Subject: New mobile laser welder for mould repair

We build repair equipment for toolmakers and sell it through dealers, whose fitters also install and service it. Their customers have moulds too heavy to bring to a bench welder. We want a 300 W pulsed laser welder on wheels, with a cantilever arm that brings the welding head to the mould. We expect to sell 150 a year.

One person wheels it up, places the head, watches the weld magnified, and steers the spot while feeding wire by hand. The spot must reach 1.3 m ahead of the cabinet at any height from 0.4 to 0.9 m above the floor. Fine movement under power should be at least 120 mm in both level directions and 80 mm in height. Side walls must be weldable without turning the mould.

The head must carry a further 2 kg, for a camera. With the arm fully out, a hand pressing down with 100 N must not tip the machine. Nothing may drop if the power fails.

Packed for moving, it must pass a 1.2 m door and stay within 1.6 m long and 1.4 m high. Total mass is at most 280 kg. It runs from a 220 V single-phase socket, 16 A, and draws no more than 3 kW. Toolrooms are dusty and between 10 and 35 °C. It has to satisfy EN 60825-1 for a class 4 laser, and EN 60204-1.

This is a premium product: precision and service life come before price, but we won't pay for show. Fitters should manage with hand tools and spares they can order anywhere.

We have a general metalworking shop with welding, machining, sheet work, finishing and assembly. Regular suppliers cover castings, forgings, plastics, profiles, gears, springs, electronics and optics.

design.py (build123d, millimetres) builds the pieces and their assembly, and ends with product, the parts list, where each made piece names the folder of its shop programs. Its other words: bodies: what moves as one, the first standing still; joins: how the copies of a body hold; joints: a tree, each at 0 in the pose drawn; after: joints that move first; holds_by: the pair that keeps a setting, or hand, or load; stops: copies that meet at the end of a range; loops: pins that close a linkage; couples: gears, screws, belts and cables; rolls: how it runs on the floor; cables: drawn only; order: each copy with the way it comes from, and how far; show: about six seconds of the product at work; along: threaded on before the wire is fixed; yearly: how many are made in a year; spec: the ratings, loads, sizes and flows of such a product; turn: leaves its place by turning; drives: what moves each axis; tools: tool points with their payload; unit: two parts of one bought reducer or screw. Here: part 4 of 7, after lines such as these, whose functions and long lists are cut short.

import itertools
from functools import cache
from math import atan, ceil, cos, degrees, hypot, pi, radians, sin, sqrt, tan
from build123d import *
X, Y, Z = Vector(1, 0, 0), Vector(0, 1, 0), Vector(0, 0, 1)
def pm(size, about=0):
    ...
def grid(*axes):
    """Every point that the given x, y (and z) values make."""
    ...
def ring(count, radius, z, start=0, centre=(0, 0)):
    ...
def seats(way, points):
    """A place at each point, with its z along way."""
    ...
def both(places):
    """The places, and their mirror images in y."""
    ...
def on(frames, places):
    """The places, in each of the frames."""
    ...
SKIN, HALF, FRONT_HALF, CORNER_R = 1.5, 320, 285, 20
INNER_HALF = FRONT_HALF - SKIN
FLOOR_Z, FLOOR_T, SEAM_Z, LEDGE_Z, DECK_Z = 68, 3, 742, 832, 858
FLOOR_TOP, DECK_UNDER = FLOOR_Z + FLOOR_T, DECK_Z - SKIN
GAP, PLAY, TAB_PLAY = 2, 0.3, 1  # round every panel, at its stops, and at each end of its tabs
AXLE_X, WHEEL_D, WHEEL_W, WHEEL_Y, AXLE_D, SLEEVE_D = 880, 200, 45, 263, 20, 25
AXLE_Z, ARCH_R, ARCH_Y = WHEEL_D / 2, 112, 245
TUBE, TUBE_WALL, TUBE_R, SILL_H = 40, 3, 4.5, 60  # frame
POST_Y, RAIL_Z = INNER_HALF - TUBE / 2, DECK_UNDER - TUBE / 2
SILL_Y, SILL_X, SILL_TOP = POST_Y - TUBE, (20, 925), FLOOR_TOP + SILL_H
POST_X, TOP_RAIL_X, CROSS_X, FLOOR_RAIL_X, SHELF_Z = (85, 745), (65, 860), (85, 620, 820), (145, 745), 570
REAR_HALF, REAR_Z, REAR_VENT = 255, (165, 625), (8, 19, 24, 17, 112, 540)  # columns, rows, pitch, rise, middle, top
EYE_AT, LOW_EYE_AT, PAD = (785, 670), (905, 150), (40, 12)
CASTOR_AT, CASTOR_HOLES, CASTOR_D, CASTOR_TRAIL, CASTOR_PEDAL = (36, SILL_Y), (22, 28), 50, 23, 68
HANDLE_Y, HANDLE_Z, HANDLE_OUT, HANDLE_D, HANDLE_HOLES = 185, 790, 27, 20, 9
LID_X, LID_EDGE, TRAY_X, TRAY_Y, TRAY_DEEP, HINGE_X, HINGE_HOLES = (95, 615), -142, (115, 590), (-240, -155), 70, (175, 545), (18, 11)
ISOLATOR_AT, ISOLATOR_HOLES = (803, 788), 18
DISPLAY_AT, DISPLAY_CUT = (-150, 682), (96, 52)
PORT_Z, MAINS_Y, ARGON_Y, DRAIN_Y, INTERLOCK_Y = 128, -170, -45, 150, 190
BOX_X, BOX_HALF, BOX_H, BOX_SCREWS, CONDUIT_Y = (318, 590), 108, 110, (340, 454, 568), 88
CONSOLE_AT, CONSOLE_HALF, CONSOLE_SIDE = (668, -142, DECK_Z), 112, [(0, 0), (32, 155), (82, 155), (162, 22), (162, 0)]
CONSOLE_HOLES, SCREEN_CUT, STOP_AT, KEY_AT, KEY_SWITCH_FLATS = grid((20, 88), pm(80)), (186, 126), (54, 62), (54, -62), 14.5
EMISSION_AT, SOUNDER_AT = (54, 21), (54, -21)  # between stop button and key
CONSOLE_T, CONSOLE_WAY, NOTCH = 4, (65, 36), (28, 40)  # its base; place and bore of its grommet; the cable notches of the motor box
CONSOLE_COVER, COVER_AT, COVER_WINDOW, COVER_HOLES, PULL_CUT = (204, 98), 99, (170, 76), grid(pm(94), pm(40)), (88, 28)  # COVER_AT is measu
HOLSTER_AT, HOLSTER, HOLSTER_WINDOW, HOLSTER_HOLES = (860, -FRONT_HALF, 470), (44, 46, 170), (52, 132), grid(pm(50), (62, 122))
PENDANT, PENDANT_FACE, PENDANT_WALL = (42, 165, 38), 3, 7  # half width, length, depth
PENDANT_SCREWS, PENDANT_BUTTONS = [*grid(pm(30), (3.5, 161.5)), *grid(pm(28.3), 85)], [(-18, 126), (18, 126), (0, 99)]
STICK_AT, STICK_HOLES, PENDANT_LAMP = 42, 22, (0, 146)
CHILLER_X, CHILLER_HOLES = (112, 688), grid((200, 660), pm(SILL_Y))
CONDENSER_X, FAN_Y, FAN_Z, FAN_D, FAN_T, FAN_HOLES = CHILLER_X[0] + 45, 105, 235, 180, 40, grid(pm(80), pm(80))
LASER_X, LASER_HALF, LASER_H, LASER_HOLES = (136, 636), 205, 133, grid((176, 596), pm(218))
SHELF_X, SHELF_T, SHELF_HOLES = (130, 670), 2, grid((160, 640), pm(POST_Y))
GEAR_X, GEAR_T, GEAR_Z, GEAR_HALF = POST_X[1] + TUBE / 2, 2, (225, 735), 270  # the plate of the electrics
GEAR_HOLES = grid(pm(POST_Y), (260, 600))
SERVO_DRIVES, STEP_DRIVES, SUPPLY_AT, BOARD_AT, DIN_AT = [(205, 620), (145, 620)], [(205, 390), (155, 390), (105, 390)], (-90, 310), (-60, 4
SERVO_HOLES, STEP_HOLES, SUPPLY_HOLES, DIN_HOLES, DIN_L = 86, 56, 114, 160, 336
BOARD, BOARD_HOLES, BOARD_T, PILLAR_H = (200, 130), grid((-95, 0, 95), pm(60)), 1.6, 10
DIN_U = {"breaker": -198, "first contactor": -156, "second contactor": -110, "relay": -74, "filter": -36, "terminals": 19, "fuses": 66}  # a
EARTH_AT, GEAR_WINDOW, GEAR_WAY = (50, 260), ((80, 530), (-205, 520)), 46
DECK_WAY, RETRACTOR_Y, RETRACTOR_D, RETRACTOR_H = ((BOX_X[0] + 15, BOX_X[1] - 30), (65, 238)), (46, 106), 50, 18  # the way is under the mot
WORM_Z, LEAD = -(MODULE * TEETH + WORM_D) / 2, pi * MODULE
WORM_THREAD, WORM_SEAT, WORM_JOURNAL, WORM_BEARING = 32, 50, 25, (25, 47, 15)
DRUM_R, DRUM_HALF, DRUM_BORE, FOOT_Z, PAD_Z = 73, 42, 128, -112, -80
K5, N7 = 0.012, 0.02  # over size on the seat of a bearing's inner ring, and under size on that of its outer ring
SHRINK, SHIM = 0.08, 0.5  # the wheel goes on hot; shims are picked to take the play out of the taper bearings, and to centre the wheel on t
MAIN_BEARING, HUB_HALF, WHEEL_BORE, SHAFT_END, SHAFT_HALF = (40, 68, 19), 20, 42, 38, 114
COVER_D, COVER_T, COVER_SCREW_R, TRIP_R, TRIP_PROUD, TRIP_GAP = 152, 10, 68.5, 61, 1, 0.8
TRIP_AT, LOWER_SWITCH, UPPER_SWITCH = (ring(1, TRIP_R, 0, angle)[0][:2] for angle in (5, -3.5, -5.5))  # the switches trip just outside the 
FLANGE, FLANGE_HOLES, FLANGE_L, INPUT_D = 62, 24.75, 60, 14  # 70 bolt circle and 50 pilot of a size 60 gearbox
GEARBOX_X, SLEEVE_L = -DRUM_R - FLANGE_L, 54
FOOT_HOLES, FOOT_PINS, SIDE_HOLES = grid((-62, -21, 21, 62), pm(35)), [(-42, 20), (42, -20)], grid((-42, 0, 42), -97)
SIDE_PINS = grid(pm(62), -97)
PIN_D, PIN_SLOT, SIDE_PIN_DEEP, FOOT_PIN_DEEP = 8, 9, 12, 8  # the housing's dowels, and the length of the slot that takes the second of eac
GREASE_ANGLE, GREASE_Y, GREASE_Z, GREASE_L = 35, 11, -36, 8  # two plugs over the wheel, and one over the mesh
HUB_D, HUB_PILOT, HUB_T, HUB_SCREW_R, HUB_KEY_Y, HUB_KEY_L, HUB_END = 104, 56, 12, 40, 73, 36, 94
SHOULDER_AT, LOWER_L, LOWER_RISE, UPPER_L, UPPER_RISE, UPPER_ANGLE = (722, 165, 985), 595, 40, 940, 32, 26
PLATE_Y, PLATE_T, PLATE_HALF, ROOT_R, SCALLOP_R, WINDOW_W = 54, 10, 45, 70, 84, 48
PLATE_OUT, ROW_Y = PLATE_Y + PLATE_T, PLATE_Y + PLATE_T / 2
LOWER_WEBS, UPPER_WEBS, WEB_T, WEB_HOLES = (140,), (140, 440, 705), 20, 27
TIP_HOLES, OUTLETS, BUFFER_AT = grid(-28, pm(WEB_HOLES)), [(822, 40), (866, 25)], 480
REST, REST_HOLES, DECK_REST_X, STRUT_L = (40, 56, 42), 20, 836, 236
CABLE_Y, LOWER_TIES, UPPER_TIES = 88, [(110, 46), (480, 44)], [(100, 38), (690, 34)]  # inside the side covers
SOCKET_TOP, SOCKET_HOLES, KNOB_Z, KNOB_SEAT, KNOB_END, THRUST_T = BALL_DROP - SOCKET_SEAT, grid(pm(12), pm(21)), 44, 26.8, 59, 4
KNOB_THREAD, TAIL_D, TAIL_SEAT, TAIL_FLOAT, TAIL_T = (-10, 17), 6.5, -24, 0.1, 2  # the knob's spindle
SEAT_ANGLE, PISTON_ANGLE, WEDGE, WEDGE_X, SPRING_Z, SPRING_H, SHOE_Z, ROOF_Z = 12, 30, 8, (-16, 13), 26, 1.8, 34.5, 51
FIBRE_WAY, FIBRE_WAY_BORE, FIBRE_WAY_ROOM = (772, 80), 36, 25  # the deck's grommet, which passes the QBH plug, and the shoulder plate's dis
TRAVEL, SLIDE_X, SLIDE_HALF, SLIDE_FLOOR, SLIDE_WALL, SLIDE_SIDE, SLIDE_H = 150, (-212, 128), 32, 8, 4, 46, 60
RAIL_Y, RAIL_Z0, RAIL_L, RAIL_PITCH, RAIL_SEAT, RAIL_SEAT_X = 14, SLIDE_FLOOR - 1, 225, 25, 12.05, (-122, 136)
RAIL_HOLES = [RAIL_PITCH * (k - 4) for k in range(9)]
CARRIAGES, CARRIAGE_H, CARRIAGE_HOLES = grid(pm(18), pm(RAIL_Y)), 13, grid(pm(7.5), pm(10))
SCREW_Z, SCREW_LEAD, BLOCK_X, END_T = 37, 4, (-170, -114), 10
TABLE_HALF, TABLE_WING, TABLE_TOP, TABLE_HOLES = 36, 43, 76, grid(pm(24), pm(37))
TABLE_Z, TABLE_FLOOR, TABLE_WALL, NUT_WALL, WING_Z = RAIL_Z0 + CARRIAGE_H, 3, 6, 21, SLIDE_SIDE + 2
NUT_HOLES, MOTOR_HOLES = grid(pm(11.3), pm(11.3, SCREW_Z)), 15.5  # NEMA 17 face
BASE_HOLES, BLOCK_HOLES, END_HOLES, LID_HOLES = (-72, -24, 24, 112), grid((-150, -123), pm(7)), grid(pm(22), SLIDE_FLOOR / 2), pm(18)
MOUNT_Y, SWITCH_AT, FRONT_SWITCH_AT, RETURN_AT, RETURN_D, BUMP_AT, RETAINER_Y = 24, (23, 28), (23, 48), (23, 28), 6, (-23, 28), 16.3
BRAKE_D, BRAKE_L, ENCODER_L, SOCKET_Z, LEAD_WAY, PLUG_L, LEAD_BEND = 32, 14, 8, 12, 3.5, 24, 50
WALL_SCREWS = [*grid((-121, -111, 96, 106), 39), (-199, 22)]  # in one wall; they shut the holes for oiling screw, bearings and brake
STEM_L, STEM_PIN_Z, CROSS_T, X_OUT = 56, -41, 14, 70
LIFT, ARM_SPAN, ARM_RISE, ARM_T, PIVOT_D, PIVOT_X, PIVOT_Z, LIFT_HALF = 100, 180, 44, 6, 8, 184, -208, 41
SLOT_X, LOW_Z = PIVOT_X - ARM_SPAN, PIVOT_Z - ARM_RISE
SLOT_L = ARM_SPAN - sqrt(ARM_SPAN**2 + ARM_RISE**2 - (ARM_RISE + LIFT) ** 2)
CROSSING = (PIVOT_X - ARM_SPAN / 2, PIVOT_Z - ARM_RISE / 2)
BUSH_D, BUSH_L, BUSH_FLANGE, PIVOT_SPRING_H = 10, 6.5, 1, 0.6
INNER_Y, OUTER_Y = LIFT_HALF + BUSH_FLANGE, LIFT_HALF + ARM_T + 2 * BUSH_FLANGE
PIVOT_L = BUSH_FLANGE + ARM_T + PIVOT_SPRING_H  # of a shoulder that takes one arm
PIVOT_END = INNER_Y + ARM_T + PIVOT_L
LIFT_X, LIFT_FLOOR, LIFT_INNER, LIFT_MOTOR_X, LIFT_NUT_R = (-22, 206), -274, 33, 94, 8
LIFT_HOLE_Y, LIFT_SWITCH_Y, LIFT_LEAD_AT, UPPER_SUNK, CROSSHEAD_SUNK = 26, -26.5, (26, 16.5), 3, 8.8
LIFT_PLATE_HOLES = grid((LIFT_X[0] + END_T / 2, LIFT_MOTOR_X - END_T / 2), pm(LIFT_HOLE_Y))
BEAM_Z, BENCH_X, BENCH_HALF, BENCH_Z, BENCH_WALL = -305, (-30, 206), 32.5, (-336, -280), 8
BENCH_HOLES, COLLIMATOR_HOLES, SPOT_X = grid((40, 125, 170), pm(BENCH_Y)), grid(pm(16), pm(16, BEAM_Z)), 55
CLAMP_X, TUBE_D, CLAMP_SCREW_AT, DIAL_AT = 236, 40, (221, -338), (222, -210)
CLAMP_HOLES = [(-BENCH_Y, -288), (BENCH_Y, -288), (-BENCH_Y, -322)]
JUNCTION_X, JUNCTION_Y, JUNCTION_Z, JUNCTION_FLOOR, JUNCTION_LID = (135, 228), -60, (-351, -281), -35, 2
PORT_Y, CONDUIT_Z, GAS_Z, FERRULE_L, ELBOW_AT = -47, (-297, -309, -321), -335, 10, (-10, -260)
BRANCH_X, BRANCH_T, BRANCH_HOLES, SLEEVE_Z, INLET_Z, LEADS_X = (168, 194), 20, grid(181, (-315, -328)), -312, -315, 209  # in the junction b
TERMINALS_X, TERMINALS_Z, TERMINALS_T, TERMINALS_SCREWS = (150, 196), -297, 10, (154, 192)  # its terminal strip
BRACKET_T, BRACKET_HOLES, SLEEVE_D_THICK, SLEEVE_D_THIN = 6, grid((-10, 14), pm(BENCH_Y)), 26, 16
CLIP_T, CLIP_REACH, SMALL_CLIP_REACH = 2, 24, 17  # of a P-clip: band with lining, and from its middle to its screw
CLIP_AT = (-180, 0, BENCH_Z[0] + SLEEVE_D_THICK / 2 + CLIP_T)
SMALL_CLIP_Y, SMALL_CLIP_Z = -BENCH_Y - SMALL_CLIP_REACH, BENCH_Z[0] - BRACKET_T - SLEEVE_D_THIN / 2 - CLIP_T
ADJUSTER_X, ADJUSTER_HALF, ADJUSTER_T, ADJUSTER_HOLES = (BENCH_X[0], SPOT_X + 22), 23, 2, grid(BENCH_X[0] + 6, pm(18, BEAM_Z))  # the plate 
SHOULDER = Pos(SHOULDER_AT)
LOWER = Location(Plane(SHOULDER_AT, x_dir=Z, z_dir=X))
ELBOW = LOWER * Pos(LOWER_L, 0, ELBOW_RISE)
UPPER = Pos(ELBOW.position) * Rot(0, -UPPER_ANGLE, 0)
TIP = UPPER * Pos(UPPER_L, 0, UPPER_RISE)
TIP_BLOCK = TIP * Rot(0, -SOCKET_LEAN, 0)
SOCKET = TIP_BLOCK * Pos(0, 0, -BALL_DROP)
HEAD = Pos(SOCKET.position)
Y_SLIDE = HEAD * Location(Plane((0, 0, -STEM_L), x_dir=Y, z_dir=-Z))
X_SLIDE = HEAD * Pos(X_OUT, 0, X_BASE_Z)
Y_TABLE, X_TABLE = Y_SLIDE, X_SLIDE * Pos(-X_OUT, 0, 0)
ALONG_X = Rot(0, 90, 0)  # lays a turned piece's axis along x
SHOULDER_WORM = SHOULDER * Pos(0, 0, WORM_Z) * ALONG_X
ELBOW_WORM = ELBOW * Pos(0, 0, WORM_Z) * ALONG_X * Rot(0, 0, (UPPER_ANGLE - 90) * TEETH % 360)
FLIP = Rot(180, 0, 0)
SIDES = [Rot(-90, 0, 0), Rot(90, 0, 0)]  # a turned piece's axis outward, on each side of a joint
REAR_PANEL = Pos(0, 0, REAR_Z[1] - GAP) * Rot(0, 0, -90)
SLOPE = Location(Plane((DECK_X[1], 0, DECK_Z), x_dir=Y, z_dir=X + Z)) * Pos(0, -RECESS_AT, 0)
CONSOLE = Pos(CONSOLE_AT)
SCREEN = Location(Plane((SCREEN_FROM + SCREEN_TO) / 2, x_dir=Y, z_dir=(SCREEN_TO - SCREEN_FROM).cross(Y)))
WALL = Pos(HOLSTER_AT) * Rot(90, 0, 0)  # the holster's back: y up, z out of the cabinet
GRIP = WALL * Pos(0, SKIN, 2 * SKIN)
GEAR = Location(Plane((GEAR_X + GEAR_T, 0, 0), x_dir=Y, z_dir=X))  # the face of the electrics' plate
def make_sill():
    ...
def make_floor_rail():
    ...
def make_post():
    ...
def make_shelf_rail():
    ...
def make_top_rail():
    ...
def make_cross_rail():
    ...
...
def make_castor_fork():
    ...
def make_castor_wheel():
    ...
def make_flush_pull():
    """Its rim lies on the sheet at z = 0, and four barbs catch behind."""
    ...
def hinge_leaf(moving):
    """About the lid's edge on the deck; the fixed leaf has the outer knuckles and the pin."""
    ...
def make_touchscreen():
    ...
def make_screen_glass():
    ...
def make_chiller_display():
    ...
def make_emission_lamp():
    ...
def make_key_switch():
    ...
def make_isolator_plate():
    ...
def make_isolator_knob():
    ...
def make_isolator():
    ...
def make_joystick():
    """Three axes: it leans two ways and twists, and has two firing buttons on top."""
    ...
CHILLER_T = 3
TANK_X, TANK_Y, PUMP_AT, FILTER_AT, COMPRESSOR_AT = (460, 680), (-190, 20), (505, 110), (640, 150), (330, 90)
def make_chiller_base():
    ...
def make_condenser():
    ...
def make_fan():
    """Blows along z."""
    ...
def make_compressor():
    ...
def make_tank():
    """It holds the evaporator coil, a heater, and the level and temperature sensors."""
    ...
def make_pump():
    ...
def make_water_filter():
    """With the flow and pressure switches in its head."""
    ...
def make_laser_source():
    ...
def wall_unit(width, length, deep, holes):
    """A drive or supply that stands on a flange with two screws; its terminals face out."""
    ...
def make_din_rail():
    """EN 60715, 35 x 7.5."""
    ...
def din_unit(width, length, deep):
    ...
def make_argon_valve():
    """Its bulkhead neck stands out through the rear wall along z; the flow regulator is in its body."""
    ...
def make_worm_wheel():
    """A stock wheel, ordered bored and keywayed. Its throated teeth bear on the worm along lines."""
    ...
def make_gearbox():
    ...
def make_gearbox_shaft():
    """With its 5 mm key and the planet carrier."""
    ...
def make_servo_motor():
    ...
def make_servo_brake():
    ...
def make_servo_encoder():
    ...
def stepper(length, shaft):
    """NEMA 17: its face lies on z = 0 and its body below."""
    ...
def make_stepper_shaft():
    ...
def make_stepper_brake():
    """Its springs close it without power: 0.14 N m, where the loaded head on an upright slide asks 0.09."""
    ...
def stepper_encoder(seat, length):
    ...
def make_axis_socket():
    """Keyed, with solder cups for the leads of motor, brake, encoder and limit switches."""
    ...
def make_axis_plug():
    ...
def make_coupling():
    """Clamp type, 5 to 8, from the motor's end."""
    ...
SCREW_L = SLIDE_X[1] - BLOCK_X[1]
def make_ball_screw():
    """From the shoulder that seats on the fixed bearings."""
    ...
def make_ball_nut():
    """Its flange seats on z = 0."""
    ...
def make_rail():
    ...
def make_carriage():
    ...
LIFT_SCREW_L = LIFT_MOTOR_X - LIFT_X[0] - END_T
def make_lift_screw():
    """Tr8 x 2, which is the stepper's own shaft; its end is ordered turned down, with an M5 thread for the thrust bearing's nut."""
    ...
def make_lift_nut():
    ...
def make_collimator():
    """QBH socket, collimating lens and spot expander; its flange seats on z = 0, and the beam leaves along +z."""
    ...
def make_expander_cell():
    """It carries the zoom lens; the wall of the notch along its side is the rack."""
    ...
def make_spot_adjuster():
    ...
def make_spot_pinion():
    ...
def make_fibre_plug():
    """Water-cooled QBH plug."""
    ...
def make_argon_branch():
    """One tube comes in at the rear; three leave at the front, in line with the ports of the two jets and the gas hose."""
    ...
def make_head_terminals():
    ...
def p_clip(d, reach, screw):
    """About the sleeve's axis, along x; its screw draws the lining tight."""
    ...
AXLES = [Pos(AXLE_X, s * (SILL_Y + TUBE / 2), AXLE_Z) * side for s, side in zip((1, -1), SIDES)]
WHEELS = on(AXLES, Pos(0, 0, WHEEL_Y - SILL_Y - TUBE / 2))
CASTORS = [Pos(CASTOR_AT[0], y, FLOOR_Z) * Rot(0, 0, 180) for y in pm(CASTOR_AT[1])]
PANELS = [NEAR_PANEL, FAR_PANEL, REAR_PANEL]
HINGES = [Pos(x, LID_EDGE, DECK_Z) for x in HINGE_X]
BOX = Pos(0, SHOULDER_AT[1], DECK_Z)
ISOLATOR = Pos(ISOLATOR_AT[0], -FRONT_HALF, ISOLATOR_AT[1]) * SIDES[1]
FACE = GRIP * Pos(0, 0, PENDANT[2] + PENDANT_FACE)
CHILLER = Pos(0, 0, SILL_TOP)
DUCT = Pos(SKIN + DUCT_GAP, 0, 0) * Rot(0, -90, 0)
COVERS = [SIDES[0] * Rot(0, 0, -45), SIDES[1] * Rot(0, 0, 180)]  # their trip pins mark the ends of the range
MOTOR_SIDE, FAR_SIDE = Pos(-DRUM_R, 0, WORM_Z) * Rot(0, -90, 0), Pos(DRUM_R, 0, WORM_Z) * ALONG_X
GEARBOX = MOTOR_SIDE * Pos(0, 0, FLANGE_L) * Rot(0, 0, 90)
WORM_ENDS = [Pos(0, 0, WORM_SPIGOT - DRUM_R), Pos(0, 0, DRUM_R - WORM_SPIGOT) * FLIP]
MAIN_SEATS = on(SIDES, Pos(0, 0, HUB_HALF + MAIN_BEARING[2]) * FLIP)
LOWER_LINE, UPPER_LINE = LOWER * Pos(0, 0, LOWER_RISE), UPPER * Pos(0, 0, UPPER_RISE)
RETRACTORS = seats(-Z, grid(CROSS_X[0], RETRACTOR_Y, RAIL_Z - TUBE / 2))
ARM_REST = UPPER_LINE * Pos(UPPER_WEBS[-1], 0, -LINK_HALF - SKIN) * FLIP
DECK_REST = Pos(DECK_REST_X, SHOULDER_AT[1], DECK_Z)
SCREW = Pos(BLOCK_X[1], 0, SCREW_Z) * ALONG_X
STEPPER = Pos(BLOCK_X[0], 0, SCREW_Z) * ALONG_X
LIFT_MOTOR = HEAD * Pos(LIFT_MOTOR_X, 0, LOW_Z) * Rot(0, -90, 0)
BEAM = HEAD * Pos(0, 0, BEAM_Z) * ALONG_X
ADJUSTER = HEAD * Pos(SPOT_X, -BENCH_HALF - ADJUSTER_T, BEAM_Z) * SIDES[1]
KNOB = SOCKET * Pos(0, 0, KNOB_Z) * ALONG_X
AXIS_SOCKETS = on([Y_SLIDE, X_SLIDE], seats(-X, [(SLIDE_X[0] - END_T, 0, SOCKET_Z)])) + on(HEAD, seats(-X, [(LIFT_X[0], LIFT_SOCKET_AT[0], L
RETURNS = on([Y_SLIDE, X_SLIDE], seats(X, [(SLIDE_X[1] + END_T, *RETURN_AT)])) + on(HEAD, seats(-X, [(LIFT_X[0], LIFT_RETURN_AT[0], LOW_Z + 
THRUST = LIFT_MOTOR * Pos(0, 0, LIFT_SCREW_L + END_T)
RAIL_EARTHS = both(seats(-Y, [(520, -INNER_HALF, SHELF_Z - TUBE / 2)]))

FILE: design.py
POST_EARTH, *CHEEK_EARTHS = seats(Y, [(POST_X[0] + 6, TUBE / 2 - POST_Y, 480), *grid(890, -INNER_HALF, (400, 640))])
LID_EARTH, WALL_EARTH = on(BOX, seats(-Z, [(390, 60, BOX_H - SKIN)]) + seats(-Y, [(370, BOX_HALF - SKIN, 40)]))
B6000, B608, B625 = (10, 26, 8), (8, 22, 7), (5, 16, 5)
LOWER_PIVOT, UPPER_PIVOT, CROSSHEAD_PIVOT, SLOT_PIVOT = (PIVOT_X, LOW_Z), (PIVOT_X, PIVOT_Z), (SLOT_X, LOW_Z), (SLOT_X, PIVOT_Z)
UPPER_PIVOT_L, CROSSHEAD_PIVOT_L = PIVOT_END - LIFT_HALF + UPPER_SUNK, PIVOT_END - LIFT_INNER + 0.2 + CROSSHEAD_SUNK


def scissor(way, y, *pivots):
    """Places at the scissor's pivots: those of the far side, then those of the near side."""
    return on(HEAD, both(seats(way, [(x, y, z) for x, z in pivots])))


if __name__ == "__main__":
    assembly = Compound(children=[
        # Frame and skin
        Pos(0, 0, FLOOR_Z) * make_floor(),  # Floor-1
        *[at * clinch_nut(6) for at in on(CASTORS, seats(Z, grid(*map(pm, CASTOR_HOLES), FLOOR_T)))],  # Castor nut
        *[at * make_sill() for at in [Pos(SILL_X[0], y, FLOOR_TOP + SILL_H / 2) for y in pm(SILL_Y)]],  # Sill
        *[at * make_axle_sleeve() for at in AXLES],  # Axle sleeve
        *[at * make_floor_rail() for at in [Pos(x, TUBE / 2 - SILL_Y, FLOOR_TOP + TUBE / 2) * Rot(0, 0, 90) for x in FLOOR_RAIL_X]],  # Floor rail
        *[at * make_post() for at in [Location(Plane(p, x_dir=Z, z_dir=X)) for p in grid(POST_X, pm(POST_Y), FLOOR_TOP)]],  # Post
        *[at * make_shelf_rail() for at in [Pos(POST_X[0] + TUBE / 2, y, SHELF_Z - TUBE / 2) for y in pm(POST_Y)]],  # Shelf rail
        *[at * make_top_rail() for at in [Pos(TOP_RAIL_X[0], y, RAIL_Z) for y in pm(POST_Y)]],  # Top rail
        *[at * make_cross_rail() for at in [Pos(x, TUBE / 2 - POST_Y, RAIL_Z) * Rot(0, 0, 90) for x in CROSS_X]],  # Cross rail
        Pos(*SHOULDER_AT[:2], DECK_UNDER) * make_shoulder_plate(),  # Shoulder plate-1
        *[at * make_eye_pad() for at in seats(Z, grid(LOW_EYE_AT[0], pm(LOW_EYE_AT[1]), FLOOR_TOP))],  # Eye pad
        *[at * make_arch_wall() for at in [Pos(AXLE_X, y, AXLE_Z) for y in (-ARCH_Y, ARCH_Y - SKIN)]],  # Arch wall
        *[at * make_wheel_arch() for at in [Pos(AXLE_X, y, AXLE_Z) for y in (-INNER_HALF, ARCH_Y)]],  # Wheel arch
        Pos(0, -FRONT_HALF, 0) * make_near_cheek(),  # Near cheek-1
        Pos(0, INNER_HALF, 0) * make_far_cheek(),  # Far cheek-1
        *[at * make_eye_pad() for at in both(seats(-Y, [(EYE_AT[0], INNER_HALF, EYE_AT[1])]))],  # Eye pad
        *[at * make_side_post() for at in on(Pos(0, 0, (SEAM_Z + FLOOR_TOP) / 2), [Pos(), FLIP])],  # Side post
        Pos() * make_rear_wall(),  # Rear wall-1
        REAR_PANEL * Pos(0, 0, REAR_Z[0] - REAR_Z[1] + GAP) * make_rear_sill(),  # Rear sill-1
        REAR_PANEL * make_lintel(),  # Lintel-1
        Pos() * make_band(),  # Band-1
        *[at * make_lintel() for at in PANELS[:2]],  # Lintel
        Pos(0, 0, LEDGE_Z) * make_band_ledge(),  # Band ledge-1
        Pos() * make_brow(),  # Brow-1
        Pos() * make_deck(),  # Deck-1
        Pos(0, 0, DECK_UNDER) * make_cable_tray(),  # Cable tray-1
        SLOPE * Pos(0, 0, -SKIN) * make_recess(),  # Recess-1
        *[at * make_box_wall() for at in on(BOX * Pos(sum(BOX_X) / 2, 0, 0), [Pos(), Rot(0, 0, 180)])],  # Box wall
        # Nuts in the sheet, wheels, eyes and handle
        *[at * make_earth_tab() for at in RAIL_EARTHS],  # Earth tab
        POST_EARTH * make_earth_tab(),  # Earth tab-3
        *[at * make_earth_tab() for at in CHEEK_EARTHS],  # Earth tab
        WALL_EARTH * make_earth_tab(),  # Earth tab-6
        *[at * rivet_nut(6) for at in seats(Z, [*((*p, SILL_TOP) for p in CHILLER_HOLES), *((*p, SHELF_Z) for p in SHELF_HOLES)])],  # Frame nut
        *[at * rivet_nut(5) for at in on(GEAR, seats(Z, [(*p, -GEAR_T) for p in GEAR_HOLES])) + RETRACTORS],  # Post nut
        *[at * make_retractor() for at in RETRACTORS],  # Retractor
        *[at * cap_screw(5, 30) for at in on(RETRACTORS, Pos(0, 0, RETRACTOR_H))],  # Retractor screw
        Pos(0, 0, DECK_Z) * make_deck_guard(),  # Deck guard-1
        CONSOLE * Pos(CONSOLE_WAY[0], 0, -SKIN) * grommet(CONSOLE_WAY[1]),  # Console grommet-1
        Pos(*FIBRE_WAY, DECK_UNDER) * grommet(FIBRE_WAY_BORE),  # Fibre grommet-1
        *[at * clinch_nut(4) for at in on(WALL, seats(-Z, [(*p, -SKIN) for p in HOLSTER_HOLES]))],  # Holster nut
        *[at * clinch_nut(4) for at in on(HINGES, seats(-Z, grid(pm(HINGE_HOLES[0]), HINGE_HOLES[1], -SKIN)))],  # Hinge nut
        *[at * clinch_nut(4) for at in on(BOX, seats(-Z, grid(BOX_SCREWS, pm(BOX_HALF - 13), BOX_H - 2 * SKIN)))],  # Box nut
        *[at * make_castor_plate() for at in CASTORS],  # Castor plate
        *[at * make_castor_fork() for at in CASTORS],  # Castor fork
        *[at * make_castor_wheel() for at in on(CASTORS, Pos(CASTOR_AXLE) * SIDES[0])],  # Castor wheel
        *[at * cap_screw(6, 10) for at in on(CASTORS, seats(-Z, grid(*map(pm, CASTOR_HOLES), -2)))],  # Castor screw
        *[at * make_stub_axle() for at in AXLES],  # Stub axle
        *[at * lock_nut(16, 24, 14.8, 19.6) for at in on(AXLES, Pos(0, 0, -TUBE) * FLIP)],  # Axle nut
        *[at * make_wheel_centre() for at in WHEELS],  # Wheel centre
        *[at * make_tyre() for at in WHEELS],  # Tyre
        *[at * washer(8.4, 24, 2) for at in on(WHEELS, Pos(0, 0, WHEEL_W - 6))],  # Axle washer
        *[at * button_screw(8, 16) for at in on(WHEELS, Pos(0, 0, WHEEL_W - 4))],  # Axle screw
        Pos(-HANDLE_OUT, 0, HANDLE_Z) * SIDES[0] * make_handle_bar(),  # Handle bar-1
        *[at * make_handle_post() for at in [Location(Plane((0, -s * HANDLE_Y, HANDLE_Z), x_dir=Z * s, z_dir=-X)) for s in pm(1)]],  # Handle post
        *[at * cap_screw(5, 10) for at in seats(X, grid(SKIN, pm(HANDLE_Y), pm(HANDLE_HOLES, HANDLE_Z)))],  # Handle screw
        *[at * make_lifting_eye() for at in both(seats(Y, [(EYE_AT[0], FRONT_HALF, EYE_AT[1])])) + seats(-Z, grid(LOW_EYE_AT[0], pm(LOW_EYE_AT[1]), FLOOR_Z))],  # Lifting eye
        # Shoulder foot
        SHOULDER * Pos(0, 0, FOOT_Z) * make_riser(),  # Riser-1
        *[at * dowel(PIN_D, 20) for at in on(SHOULDER, seats(Z, [(*p, FOOT_Z - 13) for p in FOOT_PINS]))],  # Foot pin

        *[at * cap_screw(10, 45) for at in on(SHOULDER, seats(-Z, [(*p, DECK_UNDER - PAD[1] - SHOULDER_AT[2]) for p in FOOT_HOLES]))],  # Foot bolt
        # Worm drives
        *[at * make_worm_housing() for at in [SHOULDER, ELBOW]],  # Worm housing
        *[at * make_output_shaft() for at in on([LOWER, UPPER], SIDES[0])],  # Output shaft
        *[at * key(12, 8, 32) for at in on([LOWER, UPPER], SIDES[0] * Pos(WHEEL_BORE / 2 - 5, 0, 0))],  # Wheel key
        *[at * make_worm_wheel() for at in on([LOWER, UPPER], SIDES[0])],  # Worm wheel
        *[at * taper_cone(MAIN_BEARING) for at in on([LOWER, UPPER], MAIN_SEATS)],  # Main cone
        *[at * taper_cup(MAIN_BEARING) for at in on([SHOULDER, ELBOW], MAIN_SEATS)],  # Main cup
        *[at * make_cover_shim() for at in on([SHOULDER, ELBOW], on(SIDES, Pos(0, 0, DRUM_HALF)))],  # Cover shim
        *[at * make_bearing_cover() for at in on([SHOULDER, ELBOW], COVERS)],  # Bearing cover
        *[at * cap_screw(4, 16) for at in on([SHOULDER, ELBOW], on(COVERS, seats(Z, ring(8, COVER_SCREW_R, DRUM_HALF + COVER_T - 5, 22.5))))],  # Cover screw
        *[at * lip_seal(40, 62) for at in on([SHOULDER, ELBOW], on(SIDES, Pos(0, 0, DRUM_HALF + COVER_T - 7)))],  # Main seal
        *[at * dowel(8, 8) for at in on([SHOULDER, ELBOW], on(COVERS, Pos(*TRIP_AT, DRUM_HALF + COVER_T + TRIP_PROUD - 8)))],  # Trip pin
        *[at * make_worm() for at in [SHOULDER_WORM, ELBOW_WORM]],  # Worm
        *[at * taper_cone(WORM_BEARING) for at in on([SHOULDER_WORM, ELBOW_WORM], WORM_ENDS)],  # Worm cone
        *[at * taper_cup(WORM_BEARING) for at in on([SHOULDER, ELBOW], on(Pos(0, 0, WORM_Z) * ALONG_X, WORM_ENDS))],  # Worm cup
        *[at * washer(37, 46.9, SHIM) for at in on([SHOULDER, ELBOW], FAR_SIDE * Pos(0, 0, -WORM_SPIGOT))],  # Worm shim
        *[at * make_end_cover() for at in on([SHOULDER, ELBOW], FAR_SIDE)],  # End cover
        *[at * sunk_screw(5, 16) for at in on([SHOULDER, ELBOW], on(FAR_SIDE, seats(Z, grid(pm(FLANGE_HOLES), pm(FLANGE_HOLES), 5.9))))],  # End cover screw
        *[at * set_screw(6, GREASE_L) for at in on([SHOULDER, ELBOW], on(GREASE_HOLES, Pos(0, 0, -0.2)))],  # Grease plug
        *[at * key(5, 5, 20) for at in on([SHOULDER_WORM, ELBOW_WORM], Pos(INPUT_D / 2 - 3, 0, -DRUM_R - 14.5))],  # Worm key
        *[at * make_motor_flange() for at in on([SHOULDER, ELBOW], MOTOR_SIDE)],  # Motor flange
        *[at * lip_seal(25, 40) for at in on([SHOULDER, ELBOW], MOTOR_SIDE * Pos(0, 0, 2 - WORM_SPIGOT))],  # Worm seal
        *[at * make_input_sleeve() for at in on([SHOULDER_WORM, ELBOW_WORM], Pos(0, 0, -DRUM_R - 2.2 - SLEEVE_L))],  # Input sleeve
        *[at * make_gearbox() for at in on([SHOULDER, ELBOW], GEARBOX)],  # Gearbox
        *[at * make_gearbox_shaft() for at in on([SHOULDER_WORM, ELBOW_WORM], Pos(0, 0, GEARBOX_X) * FLIP)],  # Gearbox shaft
        *[at * make_servo_motor() for at in on([SHOULDER, ELBOW], GEARBOX)],  # Servo motor
        *[at * make_servo_brake() for at in on([SHOULDER, ELBOW], GEARBOX)],  # Servo brake
        *[at * make_servo_encoder() for at in on([SHOULDER, ELBOW], GEARBOX)],  # Servo encoder
        *[at * cap_screw(5, 80) for at in on([SHOULDER, ELBOW], on(GEARBOX, seats(Z, grid(pm(FLANGE_HOLES), pm(FLANGE_HOLES), 10))))],  # Gearbox screw
        # On the deck
        DECK_REST * make_deck_rest(),  # Deck rest-1
        *[at * cap_screw(5, 10) for at in on(DECK_REST, seats(-Z, grid(12, pm(REST_HOLES), -SKIN)))],  # Deck rest screw
        *[at * thumb_screw(6, 16, 20, 10) for at in on([DECK_REST, ARM_REST], Pos(0, 0, REST[2] + 6))],  # Rest screw
        BOX * make_box_lid(),  # Box lid-1
        LID_EARTH * make_earth_tab(),  # Earth tab-7
        *[at * make_edge_guard() for at in on(BOX, [Pos(BOX_X[1], y, 0) for y in pm(CONDUIT_Y)])],  # Edge guard
        BOX * Pos(BOX_SCREWS[2], 0, BOX_H) * make_buffer(14),  # Shoulder buffer-1
        BOX * Pos(BOX_SCREWS[2], 0, BOX_H - SKIN) * FLIP * nut(6, 10, 5.2),  # Buffer nut-1
        *[at * button_screw(4, 6) for at in on(BOX, seats(Z, grid(BOX_SCREWS, pm(BOX_HALF - 13), BOX_H)))],  # Box screw
        Pos(sum(TRAY_X) / 2, sum(TRAY_Y) / 2 + 18, DECK_UNDER - TRAY_DEEP + SKIN + 8) * ALONG_X * make_transport_strut(),  # Transport strut-1
        Pos() * make_lid(),  # Lid-1
        *[at * clinch_nut(4) for at in on(HINGES, seats(-Z, grid(pm(HINGE_HOLES[0]), -HINGE_HOLES[1] - 16, 0)))],  # Lid nut
        *[at * hinge_leaf(False) for at in HINGES],  # Hinge leaf
        *[at * hinge_leaf(True) for at in HINGES],  # Hinge flap
        *[at * button_screw(4, 8) for at in on(HINGES, seats(Z, grid(pm(HINGE_HOLES[0]), HINGE_HOLES[1], 4)))],  # Hinge screw
        *[at * button_screw(4, 8) for at in on(HINGES, seats(Z, grid(pm(HINGE_HOLES[0]), -HINGE_HOLES[1] - 16, SKIN + 4)))],  # Hinge screw
        CONSOLE * make_console_base(),  # Console base-1
        CONSOLE * make_console_shell(),  # Console shell-1
        *[at * make_console_side() for at in [CONSOLE * Pos(0, y, 0) for y in (-CONSOLE_HALF, CONSOLE_HALF - SKIN)]],  # Console side
        CONSOLE * Pos(*STOP_AT, CONSOLE_SIDE[1][1]) * panel_part(16, 34, (20, 0), (20, 5), (14, 5), (14, 13), (30, 13), (30, 21), (22, 26)),  # Emergency stop-1
        CONSOLE * Pos(*KEY_AT, CONSOLE_SIDE[1][1]) * make_key_switch(),  # Key switch-1
        CONSOLE * Pos(*EMISSION_AT, CONSOLE_SIDE[1][1]) * make_emission_lamp(),  # Emission lamp-1
        CONSOLE * Pos(*SOUNDER_AT, CONSOLE_SIDE[1][1]) * panel_part(16, 30, (24, 0), (24, 4), (18, 4), (18, 2.5)),  # Sounder-1
        *[at * nut(16, 19, 3) for at in [CONSOLE * Pos(*p, CONSOLE_SIDE[1][1] - SKIN) * FLIP for p in (STOP_AT, KEY_AT, EMISSION_AT, SOUNDER_AT)]],  # Switch nut
        CONSOLE * CORD_GLAND * gland(16, 8),  # Cord gland-1
        CONSOLE * CORD_GLAND * Pos(0, 0, -SKIN) * FLIP * nut(16, 20, 4),  # Cord gland nut-1
        CONSOLE * SCREEN * make_touchscreen(),  # Touchscreen-1
        CONSOLE * SCREEN * make_screen_glass(),  # Screen glass-1
        *[at * clinch_nut(4) for at in on(CONSOLE * BACK_COVER, seats(-Z, [(*p, -SKIN) for p in COVER_HOLES]))],  # Console nut
        CONSOLE * BACK_COVER * make_console_cover(),  # Console cover-1
        CONSOLE * BACK_COVER * Pos(0, 0, SKIN) * make_flush_pull(),  # Flush pull-1
        *[at * button_screw(4, 6) for at in on(CONSOLE * BACK_COVER, seats(Z, [(*p, SKIN) for p in COVER_HOLES]))],  # Console cover screw
        *[at * button_screw(4, 6) for at in on(CONSOLE, seats(-Z, [(*p, -SKIN) for p in CONSOLE_HOLES]))],  # Console screw
        # Pendant and isolator
        WALL * make_holster(),  # Holster-1
        *[at * button_screw(4, 6) for at in on(WALL, seats(Z, [(*p, SKIN) for p in HOLSTER_HOLES]))],  # Holster screw
        FACE * make_pendant_face(),  # Pendant face-1
        *[at * panel_part(16, 22, (19, 0), (19, 1.2), (15, 2), (13, 1.6), (13, 2.4)) for at in on(FACE, seats(Z, [(*p, 0) for p in PENDANT_BUTTONS]))],  # Pendant button
        FACE * Pos(*PENDANT_LAMP) * make_emission_lamp(),  # Emission lamp-2
        *[at * nut(16, 19, 3) for at in on(FACE, seats(-Z, [(*p, -PENDANT_FACE) for p in [*PENDANT_BUTTONS, PENDANT_LAMP]]))],  # Switch nut
        FACE * Pos(0, STICK_AT, 0) * make_joystick(),  # Joystick-1
        *[at * button_screw(3, 6) for at in on(FACE, seats(Z, grid(pm(STICK_HOLES), pm(STICK_HOLES, STICK_AT), 3)))],  # Joystick screw
        GRIP * make_pendant_case(),  # Pendant case-1
        *[at * button_screw(3, 8) for at in on(FACE, seats(Z, [(*p, 0) for p in PENDANT_SCREWS]))],  # Pendant screw
        GRIP * seats(Y, [(0, PENDANT[1], PENDANT[2] / 2)])[0] * gland(16, 8),  # Cord gland-2
        ISOLATOR * make_isolator(),  # Isolator-1
        ISOLATOR * make_isolator_plate(),  # Isolator plate-1
        *[at * button_screw(4, 12) for at in on(ISOLATOR, seats(Z, grid(pm(ISOLATOR_HOLES), pm(ISOLATOR_HOLES), 4)))],  # Isolator screw
        ISOLATOR * make_isolator_knob(),  # Isolator knob-1
        # Rear wall
        Location(Plane((0, *DISPLAY_AT), x_dir=-Y, z_dir=-X)) * make_chiller_display(),  # Chiller display-1
        seats(-X, [(0, MAINS_Y, PORT_Z)])[0] * gland(20, 13),  # Mains gland-1
        seats(X, [(SKIN, MAINS_Y, PORT_Z)])[0] * nut(20, 25, 4),  # Mains gland nut-1
        seats(-X, [(0, ARGON_Y, PORT_Z)])[0] * make_argon_valve(),  # Argon valve-1
        seats(-X, [(0, DRAIN_Y, PORT_Z)])[0] * panel_part(12, 14, (17, 0), (17, 6), (13, 6), (13, 18)),  # Drain cock-1
        seats(-X, [(0, INTERLOCK_Y, PORT_Z)])[0] * panel_part(12, 14, (15, 0), (15, 2), (12, 2), (12, 8)),  # Interlock socket-1
        *[at * nut(12, 16, 3) for at in seats(-X, [(0, ARGON_Y, PORT_Z)]) + seats(X, grid(SKIN, (DRAIN_Y, INTERLOCK_Y), PORT_Z))],  # Port nut
        # Chiller, laser and electrics
        CHILLER * make_chiller_base(),  # Chiller base-1
        CHILLER * make_condenser(),  # Condenser-1
        *[at * make_fan() for at in on(CHILLER, [Pos(CONDENSER_X, y, FAN_Z) * Rot(0, -90, 0) for y in pm(FAN_Y)])],  # Chiller fan
        CHILLER * Pos(*COMPRESSOR_AT, CHILLER_T) * make_compressor(),  # Compressor-1
        CHILLER * make_tank(),  # Tank-1
        CHILLER * Pos(*PUMP_AT, CHILLER_T) * make_pump(),  # Pump-1
        CHILLER * Pos(*FILTER_AT, CHILLER_T) * make_water_filter(),  # Water filter-1
        *[at * cap_screw(6, 16) for at in on(CHILLER, seats(Z, [(*p, CHILLER_T) for p in CHILLER_HOLES]))],  # Chiller screw
        DUCT * make_exhaust_duct(),  # Exhaust duct-1
        *[at * button_screw(4, 10) for at in on(DUCT, seats(Z, [(*p, SKIN - DUCT_DEEP) for p in DUCT_HOLES]))],  # Duct screw
        Pos(0, 0, SHELF_Z) * make_shelf(),  # Shelf-1
        *[at * clinch_nut(6) for at in seats(-Z, [(*p, SHELF_Z) for p in LASER_HOLES])],  # Shelf nut
        Pos(0, 0, SHELF_Z + SHELF_T) * make_laser_source(),  # Laser source-1
        *[at * cap_screw(6, 10) for at in seats(Z, [(*p, SHELF_Z + SHELF_T + 3) for p in LASER_HOLES])],  # Laser screw
        *[at * cap_screw(6, 16) for at in seats(Z, [(*p, SHELF_Z + SHELF_T) for p in SHELF_HOLES])],  # Shelf screw
        GEAR * make_gear_plate(),  # Gear plate-1
        *[at * clinch_nut(4) for at in on(GEAR, seats(-Z, [(*p, -GEAR_T) for p in GEAR_NUTS]))],  # Gear plate nut
        *[at * washer(3, 4.2, GEAR_T + PILLAR_H) for at in on(GEAR, [Pos(*p, -GEAR_T) for p in PILLARS])],  # Pillar
        *[at * grommet(GEAR_WAY, GEAR_T) for at in on(GEAR, [Pos(*p, -GEAR_T) for p in GEAR_WINDOW])],  # Gear plate grommet
        *[at * button_screw(5, 12) for at in on(GEAR, seats(Z, [(*p, 0) for p in GEAR_HOLES]))],  # Gear plate screw
        *[at * wall_unit(50, 160, 135, SERVO_HOLES) for at in on(GEAR, [Pos(*p) for p in SERVO_DRIVES])],  # Servo drive
        *[at * wall_unit(34, 100, 76, STEP_HOLES) for at in on(GEAR, [Pos(*p) for p in STEP_DRIVES])],  # Stepper driver
        GEAR * Pos(*SUPPLY_AT) * Rot(0, 0, 90) * wall_unit(115, 215, 40, SUPPLY_HOLES),  # Power supply-1
        *[at * button_screw(4, 8) for at in on(GEAR, seats(Z, [(*p, 2) for p in GEAR_SCREWS["drive"]]))],  # Drive screw
        GEAR * Pos(*DIN_AT) * make_din_rail(),  # DIN rail-1
        *[at * button_screw(4, 6) for at in on(GEAR, seats(Z, [(*p, 1) for p in GEAR_SCREWS["rail"]]))],  # DIN rail screw
        GEAR * Pos(DIN_U["breaker"], DIN_AT[1]) * din_unit(36, 84, 76),  # Breaker-1
        *[at * din_unit(45, 78, 86) for at in on(GEAR, [Pos(DIN_U[name], DIN_AT[1]) for name in ("first contactor", "second contactor")])],  # Contactor
        GEAR * Pos(DIN_U["relay"], DIN_AT[1]) * din_unit(22.5, 100, 112),  # Safety relay-1
        GEAR * Pos(DIN_U["filter"], DIN_AT[1]) * din_unit(50, 90, 70),  # Mains filter-1
        GEAR * Pos(DIN_U["terminals"], DIN_AT[1]) * din_unit(56, 56, 50),  # Terminal block-1
        GEAR * Pos(DIN_U["fuses"], DIN_AT[1]) * din_unit(36, 56, 60),  # Fuse terminals-1
        GEAR * Pos(*EARTH_AT) * make_earth_lug(),  # Earth lug-1
        GEAR * Pos(*EARTH_AT, 0.8) * washer(4.3, 8, 0.5),  # Earth lock washer-1
        GEAR * Pos(*EARTH_AT, 1.3) * cap_screw(4, 8),  # Earth screw-1
        GEAR * Pos(*BOARD_AT, PILLAR_H) * make_control_board(),  # Control board-1
        *[at * button_screw(3, 6) for at in on(GEAR, seats(Z, [(*p, PILLAR_H + BOARD_T) for p in PILLARS]))],  # Board screw
        # Links
        *[at * key(10, 8, HUB_KEY_L) for at in on([LOWER, UPPER], on(SIDES, Pos(SHAFT_END / 2 - 5, 0, HUB_KEY_Y)))],  # Hub key
        *[at * make_lower_plate() for at in on(LOWER, [Pos(0, y, 0) for y in (PLATE_Y, -PLATE_OUT)])],  # Lower plate
        *[at * make_hub() for at in on([LOWER, UPPER], SIDES)],  # Hub
        *[at * cap_screw(8, 16) for at in on([LOWER, UPPER], on(SIDES, seats(Z, ring(8, HUB_SCREW_R, PLATE_OUT + HUB_T - 6, 22.5))))],  # Hub screw
        *[at * barrel_switch(8, 30) for at in on(LOWER, both(seats(Y, [(LOWER_SWITCH[0], DRUM_HALF + COVER_T + TRIP_PROUD + TRIP_GAP, LOWER_SWITCH[1])])))],  # Joint switch
        *[at * nut(8, 13, 4) for at in on(LOWER, both(seats(Y, [(LOWER_SWITCH[0], PLATE_OUT, LOWER_SWITCH[1])])))],  # Joint switch nut
        *[at * make_cable_tie() for at in on(LOWER, both(seats(Y, [(x, PLATE_OUT, z) for x, z in LOWER_TIES])))],  # Cable tie
        LOWER_LINE * [Pos(x, 0, 0) for x in LOWER_WEBS][0] * make_web(),  # Web-1
        *[at * cap_screw(8, 25) for at in on(LOWER_LINE, both(seats(Y, grid(LOWER_WEBS, PLATE_OUT, pm(WEB_HOLES)))))],  # Web screw
        *[at * dowel(PIN_D, 20) for at in on(ELBOW, both(seats(Y, [(x, PLATE_OUT - 20, z) for x, z in SIDE_PINS])))],  # Elbow pin
        *[at * cap_screw(8, 25) for at in on(ELBOW, both(seats(Y, [(x, PLATE_OUT, z) for x, z in SIDE_HOLES])))],  # Elbow screw
        *[at * make_upper_plate() for at in on(UPPER, [Pos(0, y, 0) for y in (PLATE_Y, -PLATE_OUT)])],  # Upper plate
        *[at * barrel_switch(8, 30) for at in on(UPPER, both(seats(Y, [(UPPER_SWITCH[0], DRUM_HALF + COVER_T + TRIP_PROUD + TRIP_GAP, UPPER_SWITCH[1])])))],  # Joint switch
        *[at * nut(8, 13, 4) for at in on(UPPER, both(seats(Y, [(UPPER_SWITCH[0], PLATE_OUT, UPPER_SWITCH[1])])))],  # Joint switch nut
        *[at * make_cable_tie() for at in on(UPPER, both(seats(Y, [(x, PLATE_OUT, z) for x, z in UPPER_TIES])))],  # Cable tie
        *[at * make_web() for at in on(UPPER_LINE, [Pos(x, 0, 0) for x in UPPER_WEBS])],  # Web
        *[at * cap_screw(8, 25) for at in on(UPPER_LINE, both(seats(Y, grid(UPPER_WEBS, PLATE_OUT, pm(WEB_HOLES)))))],  # Web screw
        TIP_BLOCK * make_tip_block(),  # Tip block-1
        *[at * cap_screw(8, 25) for at in on(TIP, both(seats(Y, [(x, PLATE_OUT, z) for x, z in TIP_HOLES])))],  # Tip screw
        # Ball joint
        SOCKET * make_ball_socket(),  # Ball socket-1
        HEAD * make_ball_stud(),  # Ball stud-1
        SOCKET * make_clamp_piston(),  # Clamp piston-1
        SOCKET * Pos(0, 0, SPRING_Z) * make_disc_spring(),  # Disc spring-1
        SOCKET * make_clamp_shoe(),  # Clamp shoe-1
        SOCKET * make_clamp_wedge(),  # Clamp wedge-1
        KNOB * Pos(0, 0, KNOB_SEAT) * washer(8.05, 21, THRUST_T),  # Knob bearing-1
        KNOB * make_clamp_knob(),  # Clamp knob-1
        KNOB * Pos(0, 0, TAIL_SEAT - TAIL_FLOAT) * FLIP * washer(4.3, 13, TAIL_T),  # Knob washer-1
        KNOB * Pos(0, 0, TAIL_SEAT - TAIL_FLOAT - TAIL_T) * FLIP * button_screw(4, 10),  # Knob screw-1
        SOCKET * make_clamp_roof(),  # Clamp roof-1
        *[at * cap_screw(5, 25) for at in on(TIP_BLOCK, seats(Z, [(*p, -30) for p in SOCKET_HOLES]))],  # Socket screw
        # Slides
        *[at * make_slide_base() for at in [Y_SLIDE, X_SLIDE]],  # Slide base
        *[at * make_rail() for at in on([Y_SLIDE, X_SLIDE], [Pos(0, y, RAIL_Z0) for y in pm(RAIL_Y)])],  # Rail
        *[at * cap_screw(3, 10) for at in on([Y_SLIDE, X_SLIDE], seats(Z, grid(RAIL_HOLES, pm(RAIL_Y), RAIL_Z0 + 3.5)))],  # Rail screw
        *[at * make_carriage() for at in on([Y_TABLE, X_TABLE], [Pos(*p, RAIL_Z0) for p in CARRIAGES])],  # Carriage
        *[at * make_slide_table() for at in [Y_TABLE, X_TABLE]],  # Slide table
        *[at * button_screw(3, 6) for at in on([Y_TABLE, X_TABLE], seats(Z, [(*p, TABLE_Z + TABLE_FLOOR) for p in CARRIAGE_SCREWS]))],  # Carriage screw
        *[at * make_motor_block() for at in [Y_SLIDE, X_SLIDE]],  # Motor block
        *[at * ball_ring(B6000, True) for at in on([Y_SLIDE, X_SLIDE], [SCREW * Pos(0, 0, -k * B6000[2]) for k in (2, 1)])],  # Fixed bearing outer ring
        *[at * ball_ring(B6000, False) for at in on([Y_SLIDE, X_SLIDE], [SCREW * Pos(0, 0, -k * B6000[2]) for k in (2, 1)])],  # Fixed bearing inner ring
        *[at * button_screw(4, 6, 9.4) for at in on([Y_SLIDE, X_SLIDE], seats(X, grid(BLOCK_X[1], pm(RETAINER_Y), SCREW_Z)))],  # Retainer screw
        *[at * make_ball_screw() for at in on([Y_SLIDE, X_SLIDE], SCREW)],  # Ball screw
        *[at * nut(10, 16, 5) for at in on([Y_SLIDE, X_SLIDE], SCREW * Pos(0, 0, -2 * B6000[2]) * FLIP)],  # Screw lock nut
        *[at * make_coupling() for at in on([Y_SLIDE, X_SLIDE], STEPPER * Pos(0, 0, 6.5))],  # Coupling
        *[at * stepper(40, 5) for at in on([Y_SLIDE, X_SLIDE], STEPPER)],  # Slide motor
        *[at * make_stepper_shaft() for at in on([Y_SLIDE, X_SLIDE], STEPPER)],  # Slide motor shaft
        *[at * make_stepper_brake() for at in on([Y_SLIDE, X_SLIDE], STEPPER)],  # Slide brake
        *[at * stepper_encoder(40 + BRAKE_L, ENCODER_L) for at in on([Y_SLIDE, X_SLIDE], STEPPER)],  # Slide encoder
        *[at * cap_screw(3, 8) for at in on([Y_SLIDE, X_SLIDE], on(STEPPER, seats(Z, grid(pm(MOTOR_HOLES), pm(MOTOR_HOLES), 5))))],  # Slide motor screw
        *[at * barrel_switch(5, 25) for at in on([Y_SLIDE, X_SLIDE], seats(-X, [(-TABLE_HALF - TRAVEL / 2 - 1, *SWITCH_AT)]))],  # Slide switch

        *[at * nut(5, 8, 1.8) for at in on([Y_SLIDE, X_SLIDE], seats(X, [(BLOCK_X[1], *SWITCH_AT)]))],  # Slide switch nut
        *[at * dowel(6, 12) for at in on([Y_SLIDE, X_SLIDE], seats(X, [(BLOCK_X[1] - 9, *BUMP_AT)]))],  # Rear stop
        *[at * sunk_screw(4, 16) for at in on([Y_SLIDE, X_SLIDE], seats(-Z, [(*p, 0.1) for p in BLOCK_HOLES]))],  # Block screw
        *[at * make_ball_nut() for at in on([Y_TABLE, X_TABLE], Pos(TABLE_HALF, 0, SCREW_Z) * ALONG_X)],  # Ball nut
        *[at * cap_screw(4, 16) for at in on([Y_TABLE, X_TABLE], seats(X, [(TABLE_HALF + 10, *p) for p in NUT_HOLES]))],  # Ball nut screw
        *[at * ball_ring(B608, True) for at in on([Y_SLIDE, X_SLIDE], SCREW * Pos(0, 0, SCREW_L))],  # Floating bearing outer ring
        *[at * ball_ring(B608, False) for at in on([Y_SLIDE, X_SLIDE], SCREW * Pos(0, 0, SCREW_L))],  # Floating bearing inner ring
        *[at * make_bearing_end() for at in on([Y_SLIDE, X_SLIDE], Pos(SLIDE_X[1], 0, 0))],  # Bearing end
        *[at * barrel_switch(5, 25) for at in on([Y_SLIDE, X_SLIDE], seats(X, [(TABLE_HALF + TRAVEL / 2 + 1, *FRONT_SWITCH_AT)]))],  # Slide switch
        *[at * nut(5, 8, 1.8) for at in on([Y_SLIDE, X_SLIDE], seats(-X, [(SLIDE_X[1], *FRONT_SWITCH_AT)]))],  # Slide switch nut
        *[at * dowel(6, 24) for at in on([Y_SLIDE, X_SLIDE], seats(-X, [(SLIDE_X[1] + 7, *BUMP_AT)]))],  # Front stop
        *[at * make_motor_end() for at in on([Y_SLIDE, X_SLIDE], Pos(SLIDE_X[0], 0, 0) * Rot(0, 0, 180))],  # Motor end
        *[at * make_axis_socket() for at in AXIS_SOCKETS],  # Axis socket
        *[at * make_axis_plug() for at in AXIS_SOCKETS],  # Axis plug
        *[at * button_screw(4, 16) for at in on([Y_SLIDE, X_SLIDE], [at for s, x in zip(pm(1), SLIDE_X) for at in seats(X * s, [(x + s * END_T, *p) for p in END_HOLES])])],  # End screw
        *[at * make_slide_cover() for at in on([Y_SLIDE, X_SLIDE], Pos(0, 0, SLIDE_H))],  # Slide cover
        *[at * button_screw(3, 8) for at in on([Y_SLIDE, X_SLIDE], seats(Z, [(*p, SLIDE_H + 2) for p in LID_SCREWS]))],  # Slide cover screw
        *[at * button_screw(3, SLIDE_WALL) for at in on([Y_SLIDE, X_SLIDE], seats(-Y, [(x, -SLIDE_HALF, z) for x, z in WALL_SCREWS]))],  # Wall screw
        Y_SLIDE * Pos(0, 0, TABLE_TOP) * make_cross_plate(),  # Cross plate-1
        *[at * cap_screw(5, 35) for at in on([Y_TABLE, X_TABLE], seats(-Z, [(*p, WING_Z) for p in TABLE_HOLES]))],  # Table screw
        HEAD * Pos(0, 0, -STEM_L) * make_stem_flange(),  # Stem flange-1
        *[at * sunk_screw(5, 16) for at in on(HEAD, seats(Z, grid(pm(MOUNT_Y), pm(MOUNT_Y), 7.9 - STEM_L)))],  # Stem flange screw
        HEAD * seats(-Y, [(0, 14, STEM_PIN_Z)])[0] * dowel(6, 28),  # Stem pin-1
        # Scissor lift
        HEAD * make_lift_saddle(),  # Lift saddle-1
        *[at * sunk_screw(5, 12) for at in on(HEAD, seats(-Z, [(*p, SADDLE_Z + 0.1) for p in SADDLE_HOLES]))],  # Saddle screw
        HEAD * Pos(LIFT_MOTOR_X - END_T, 0, LOW_Z) * make_lift_motor_plate(),  # Lift motor plate-1
        HEAD * seats(X, [(LIFT_MOTOR_X, LIFT_LEAD_AT[0], LOW_Z + LIFT_LEAD_AT[1])])[0] * cable_bush(8, 5.6),  # Lift bush-1
        *[at * cable_bush(RETURN_D, LEAD_WAY) for at in RETURNS],  # Lead bush
        LIFT_MOTOR * stepper(60, 8),  # Lift motor-1
        LIFT_MOTOR * make_lift_screw(),  # Lift screw-1
        LIFT_MOTOR * stepper_encoder(60, 18),  # Lift encoder-1
        HEAD * Pos(SLOT_X + SLOT_L + 11, LIFT_SWITCH_Y, LOW_Z) * ALONG_X * barrel_switch(5, 25),  # Lift switch-1
        HEAD * Pos(LIFT_MOTOR_X - END_T, LIFT_SWITCH_Y, LOW_Z) * ALONG_X * FLIP * nut(5, 8, 1.8),  # Lift switch nut-1
        *[at * cap_screw(3, 10) for at in on(LIFT_MOTOR, seats(Z, grid(pm(MOTOR_HOLES), pm(MOTOR_HOLES), END_T - 4)))],  # Lift motor screw
        HEAD * Pos(SLOT_X, 0, LOW_Z) * make_crosshead(),  # Crosshead-1
        HEAD * Pos(SLOT_X + 10, 0, LOW_Z) * ALONG_X * make_lift_nut(),  # Lift nut-1
        *[at * button_screw(3, 10) for at in on(HEAD, seats(X, [(SLOT_X + 13.5, y, LOW_Z + z) for y, z in LIFT_NUT_HOLES]))],  # Lift nut screw
        LIFT_MOTOR * Pos(0, 0, LIFT_SCREW_L) * ball_ring(B625, True),  # Lift bearing outer ring-1
        LIFT_MOTOR * Pos(0, 0, LIFT_SCREW_L) * ball_ring(B625, False),  # Lift bearing inner ring-1
        HEAD * Pos(LIFT_X[0], 0, LOW_Z) * make_lift_end(),  # Lift end-1
        THRUST * washer(5.2, 15, 1),  # Lift thrust washer-1
        THRUST * Pos(0, 0, 1) * washer(5.05, 15, THRUST_T - 1),  # Lift thrust race-1
        THRUST * Pos(0, 0, THRUST_T) * lock_nut(5, 8, 4.7, 6.2),  # Lift thrust nut-1
        HEAD * Pos(SLOT_X - 11, LIFT_SWITCH_Y, LOW_Z) * ALONG_X * FLIP * barrel_switch(5, 25),  # Lift switch-2
        HEAD * Pos(LIFT_X[0], LIFT_SWITCH_Y, LOW_Z) * ALONG_X * FLIP * nut(5, 8, 1.8),  # Lift switch nut-2
        HEAD * make_lift_base(),  # Lift base-1
        *[at * sunk_screw(4, 12) for at in on(HEAD, seats(-Z, [(*p, BENCH_Z[1] + 0.1) for p in LIFT_PLATE_HOLES]))],  # Lift plate screw
        *[at * cap_screw(4, 12) for at in on(HEAD, seats(Z, [(*p, LIFT_FLOOR) for p in BENCH_HOLES]))],  # Bench screw
        *[at * make_inner_arm() for at in on(HEAD, [Pos(CROSSING[0], y, CROSSING[1]) for y in pm(INNER_Y + ARM_T / 2)])],  # Inner arm
        *[at * make_outer_arm() for at in on(HEAD, [Pos(CROSSING[0], y, CROSSING[1]) for y in pm(OUTER_Y + ARM_T / 2)])],  # Outer arm
        *[at * make_pivot_bush() for at in scissor(-Y, INNER_Y, LOWER_PIVOT) + scissor(-Y, OUTER_Y, UPPER_PIVOT, CROSSING, CROSSHEAD_PIVOT)],  # Pivot bush
        *[at * make_pivot_bush() for at in scissor(Y, LIFT_HALF, SLOT_PIVOT) + scissor(Y, LIFT_HALF, CROSSHEAD_PIVOT)],  # Slot roller
        *[at * dowel(PIVOT_D, 14) for at in scissor(Y, INNER_Y + ARM_T - 14, SLOT_PIVOT)],  # Slot pin
        *[at * washer(PIVOT_D + 0.2, 15, BUSH_FLANGE) for at in scissor(Y, LIFT_HALF, UPPER_PIVOT)],  # Pivot washer
        *[at * make_arm_spacer() for at in scissor(Y, INNER_Y, UPPER_PIVOT, CROSSHEAD_PIVOT)],  # Arm spacer
        *[at * make_pivot_spring() for at in scissor(Y, INNER_Y + ARM_T, LOWER_PIVOT) + scissor(Y, OUTER_Y + ARM_T, UPPER_PIVOT, CROSSING, CROSSHEAD_PIVOT)],  # Pivot spring
        *[at * pivot_screw(PIVOT_L, 7) for at in scissor(Y, LIFT_HALF + PIVOT_L, LOWER_PIVOT)],  # Lower pivot
        *[at * pivot_screw(UPPER_PIVOT_L, 5.5) for at in scissor(Y, PIVOT_END, UPPER_PIVOT)],  # Upper pivot
        *[at * pivot_screw(PIVOT_L, 5.5) for at in scissor(Y, PIVOT_END, CROSSING)],  # Middle pivot
        *[at * pivot_screw(CROSSHEAD_PIVOT_L, 8) for at in scissor(Y, PIVOT_END, CROSSHEAD_PIVOT)],  # Crosshead pivot
        # Optical bench
        HEAD * make_beam_housing(),  # Beam housing-1
        HEAD * make_turn_clamp(),  # Turn clamp-1
        *[at * cap_screw(4, 40) for at in on(HEAD, seats(X, [(CLAMP_X, *p) for p in CLAMP_HOLES]))],  # Clamp mount screw
        *[at * dowel(5 + K5, 18) for at in on(HEAD, seats(X, [(x - 10, y, z) for x, y, z in TURN_PINS]))],  # Turn stop
        HEAD * seats(X, [(DIAL_AT[0], 0, DIAL_AT[1])])[0] * panel_part(16, 9, (52, 0), (52, 15), (49, 18), (44, 18), (44, 17)),  # Quick dial-1
        HEAD * seats(Y, [(CLAMP_SCREW_AT[0], BENCH_HALF, CLAMP_SCREW_AT[1])])[0] * thumb_screw(6, 50, 24, 16),  # Turn clamp screw-1
        BEAM * Pos(0, 0, BENCH_X[0]) * make_collimator(),  # Collimator-1
        BEAM * Pos(0, 0, BENCH_X[0]) * make_fibre_plug(),  # Fibre plug-1
        *[at * cap_screw(3, 12) for at in on(HEAD, seats(-X, [(BENCH_X[0] - 6, *p) for p in COLLIMATOR_HOLES]))],  # Collimator screw
        BEAM * Pos(0, 0, SPOT_X) * make_expander_cell(),  # Expander cell-1
        HEAD * Pos(0, -BENCH_HALF, 0) * make_adjuster_plate(),  # Adjuster plate-1
        *[at * button_screw(3, 8) for at in on(HEAD, seats(-Y, [(x, -BENCH_HALF - ADJUSTER_T, z) for x, z in ADJUSTER_HOLES]))],  # Adjuster screw
        ADJUSTER * make_spot_adjuster(),  # Spot adjuster-1
        ADJUSTER * make_spot_pinion(),  # Spot pinion-1
        HEAD * make_harness_bracket(),  # Harness bracket-1
        *[at * p_clip(SLEEVE_D_THIN, SMALL_CLIP_REACH, 4) for at in on(HEAD, [Pos(x, SMALL_CLIP_Y, SMALL_CLIP_Z) * FLIP for x, y in BRACKET_HOLES if y < 0])],  # Sleeve clip
        *[at * button_screw(4, 16) for at in on(HEAD, seats(-Z, [(x, y, BENCH_Z[0] - BRACKET_T - CLIP_T * (y < 0)) for x, y in BRACKET_HOLES]))],  # Bracket screw
        HEAD * Pos(CLIP_AT) * p_clip(SLEEVE_D_THICK, CLIP_REACH, 5),  # Harness clip-1
        HEAD * Pos(CLIP_AT[0], -CLIP_REACH, BENCH_Z[0] + CLIP_T) * button_screw(5, 8),  # Harness clip screw-1
        HEAD * make_argon_branch(),  # Argon branch-1
        *[at * cap_screw(3, 30) for at in on(HEAD, seats(-Y, [(x, JUNCTION_FLOOR - BRANCH_T, z) for x, z in BRANCH_HOLES]))],  # Branch screw
        HEAD * make_head_terminals(),  # Head terminals-1
        *[at * cap_screw(3, 20) for at in on(HEAD, seats(-Y, grid(TERMINALS_SCREWS, JUNCTION_FLOOR - TERMINALS_T, TERMINALS_Z)))],  # Terminal screw
        HEAD * make_junction_box(),  # Junction box-1
        HEAD * Pos(LEADS_X, PORT_Y, JUNCTION_Z[1]) * cable_bush(10, 8.4),  # Cable bush-1
        HEAD * seats(-X, [(JUNCTION_X[0], PORT_Y, SLEEVE_Z)])[0] * cable_bush(20, 16.4, 12),  # Junction bush-1
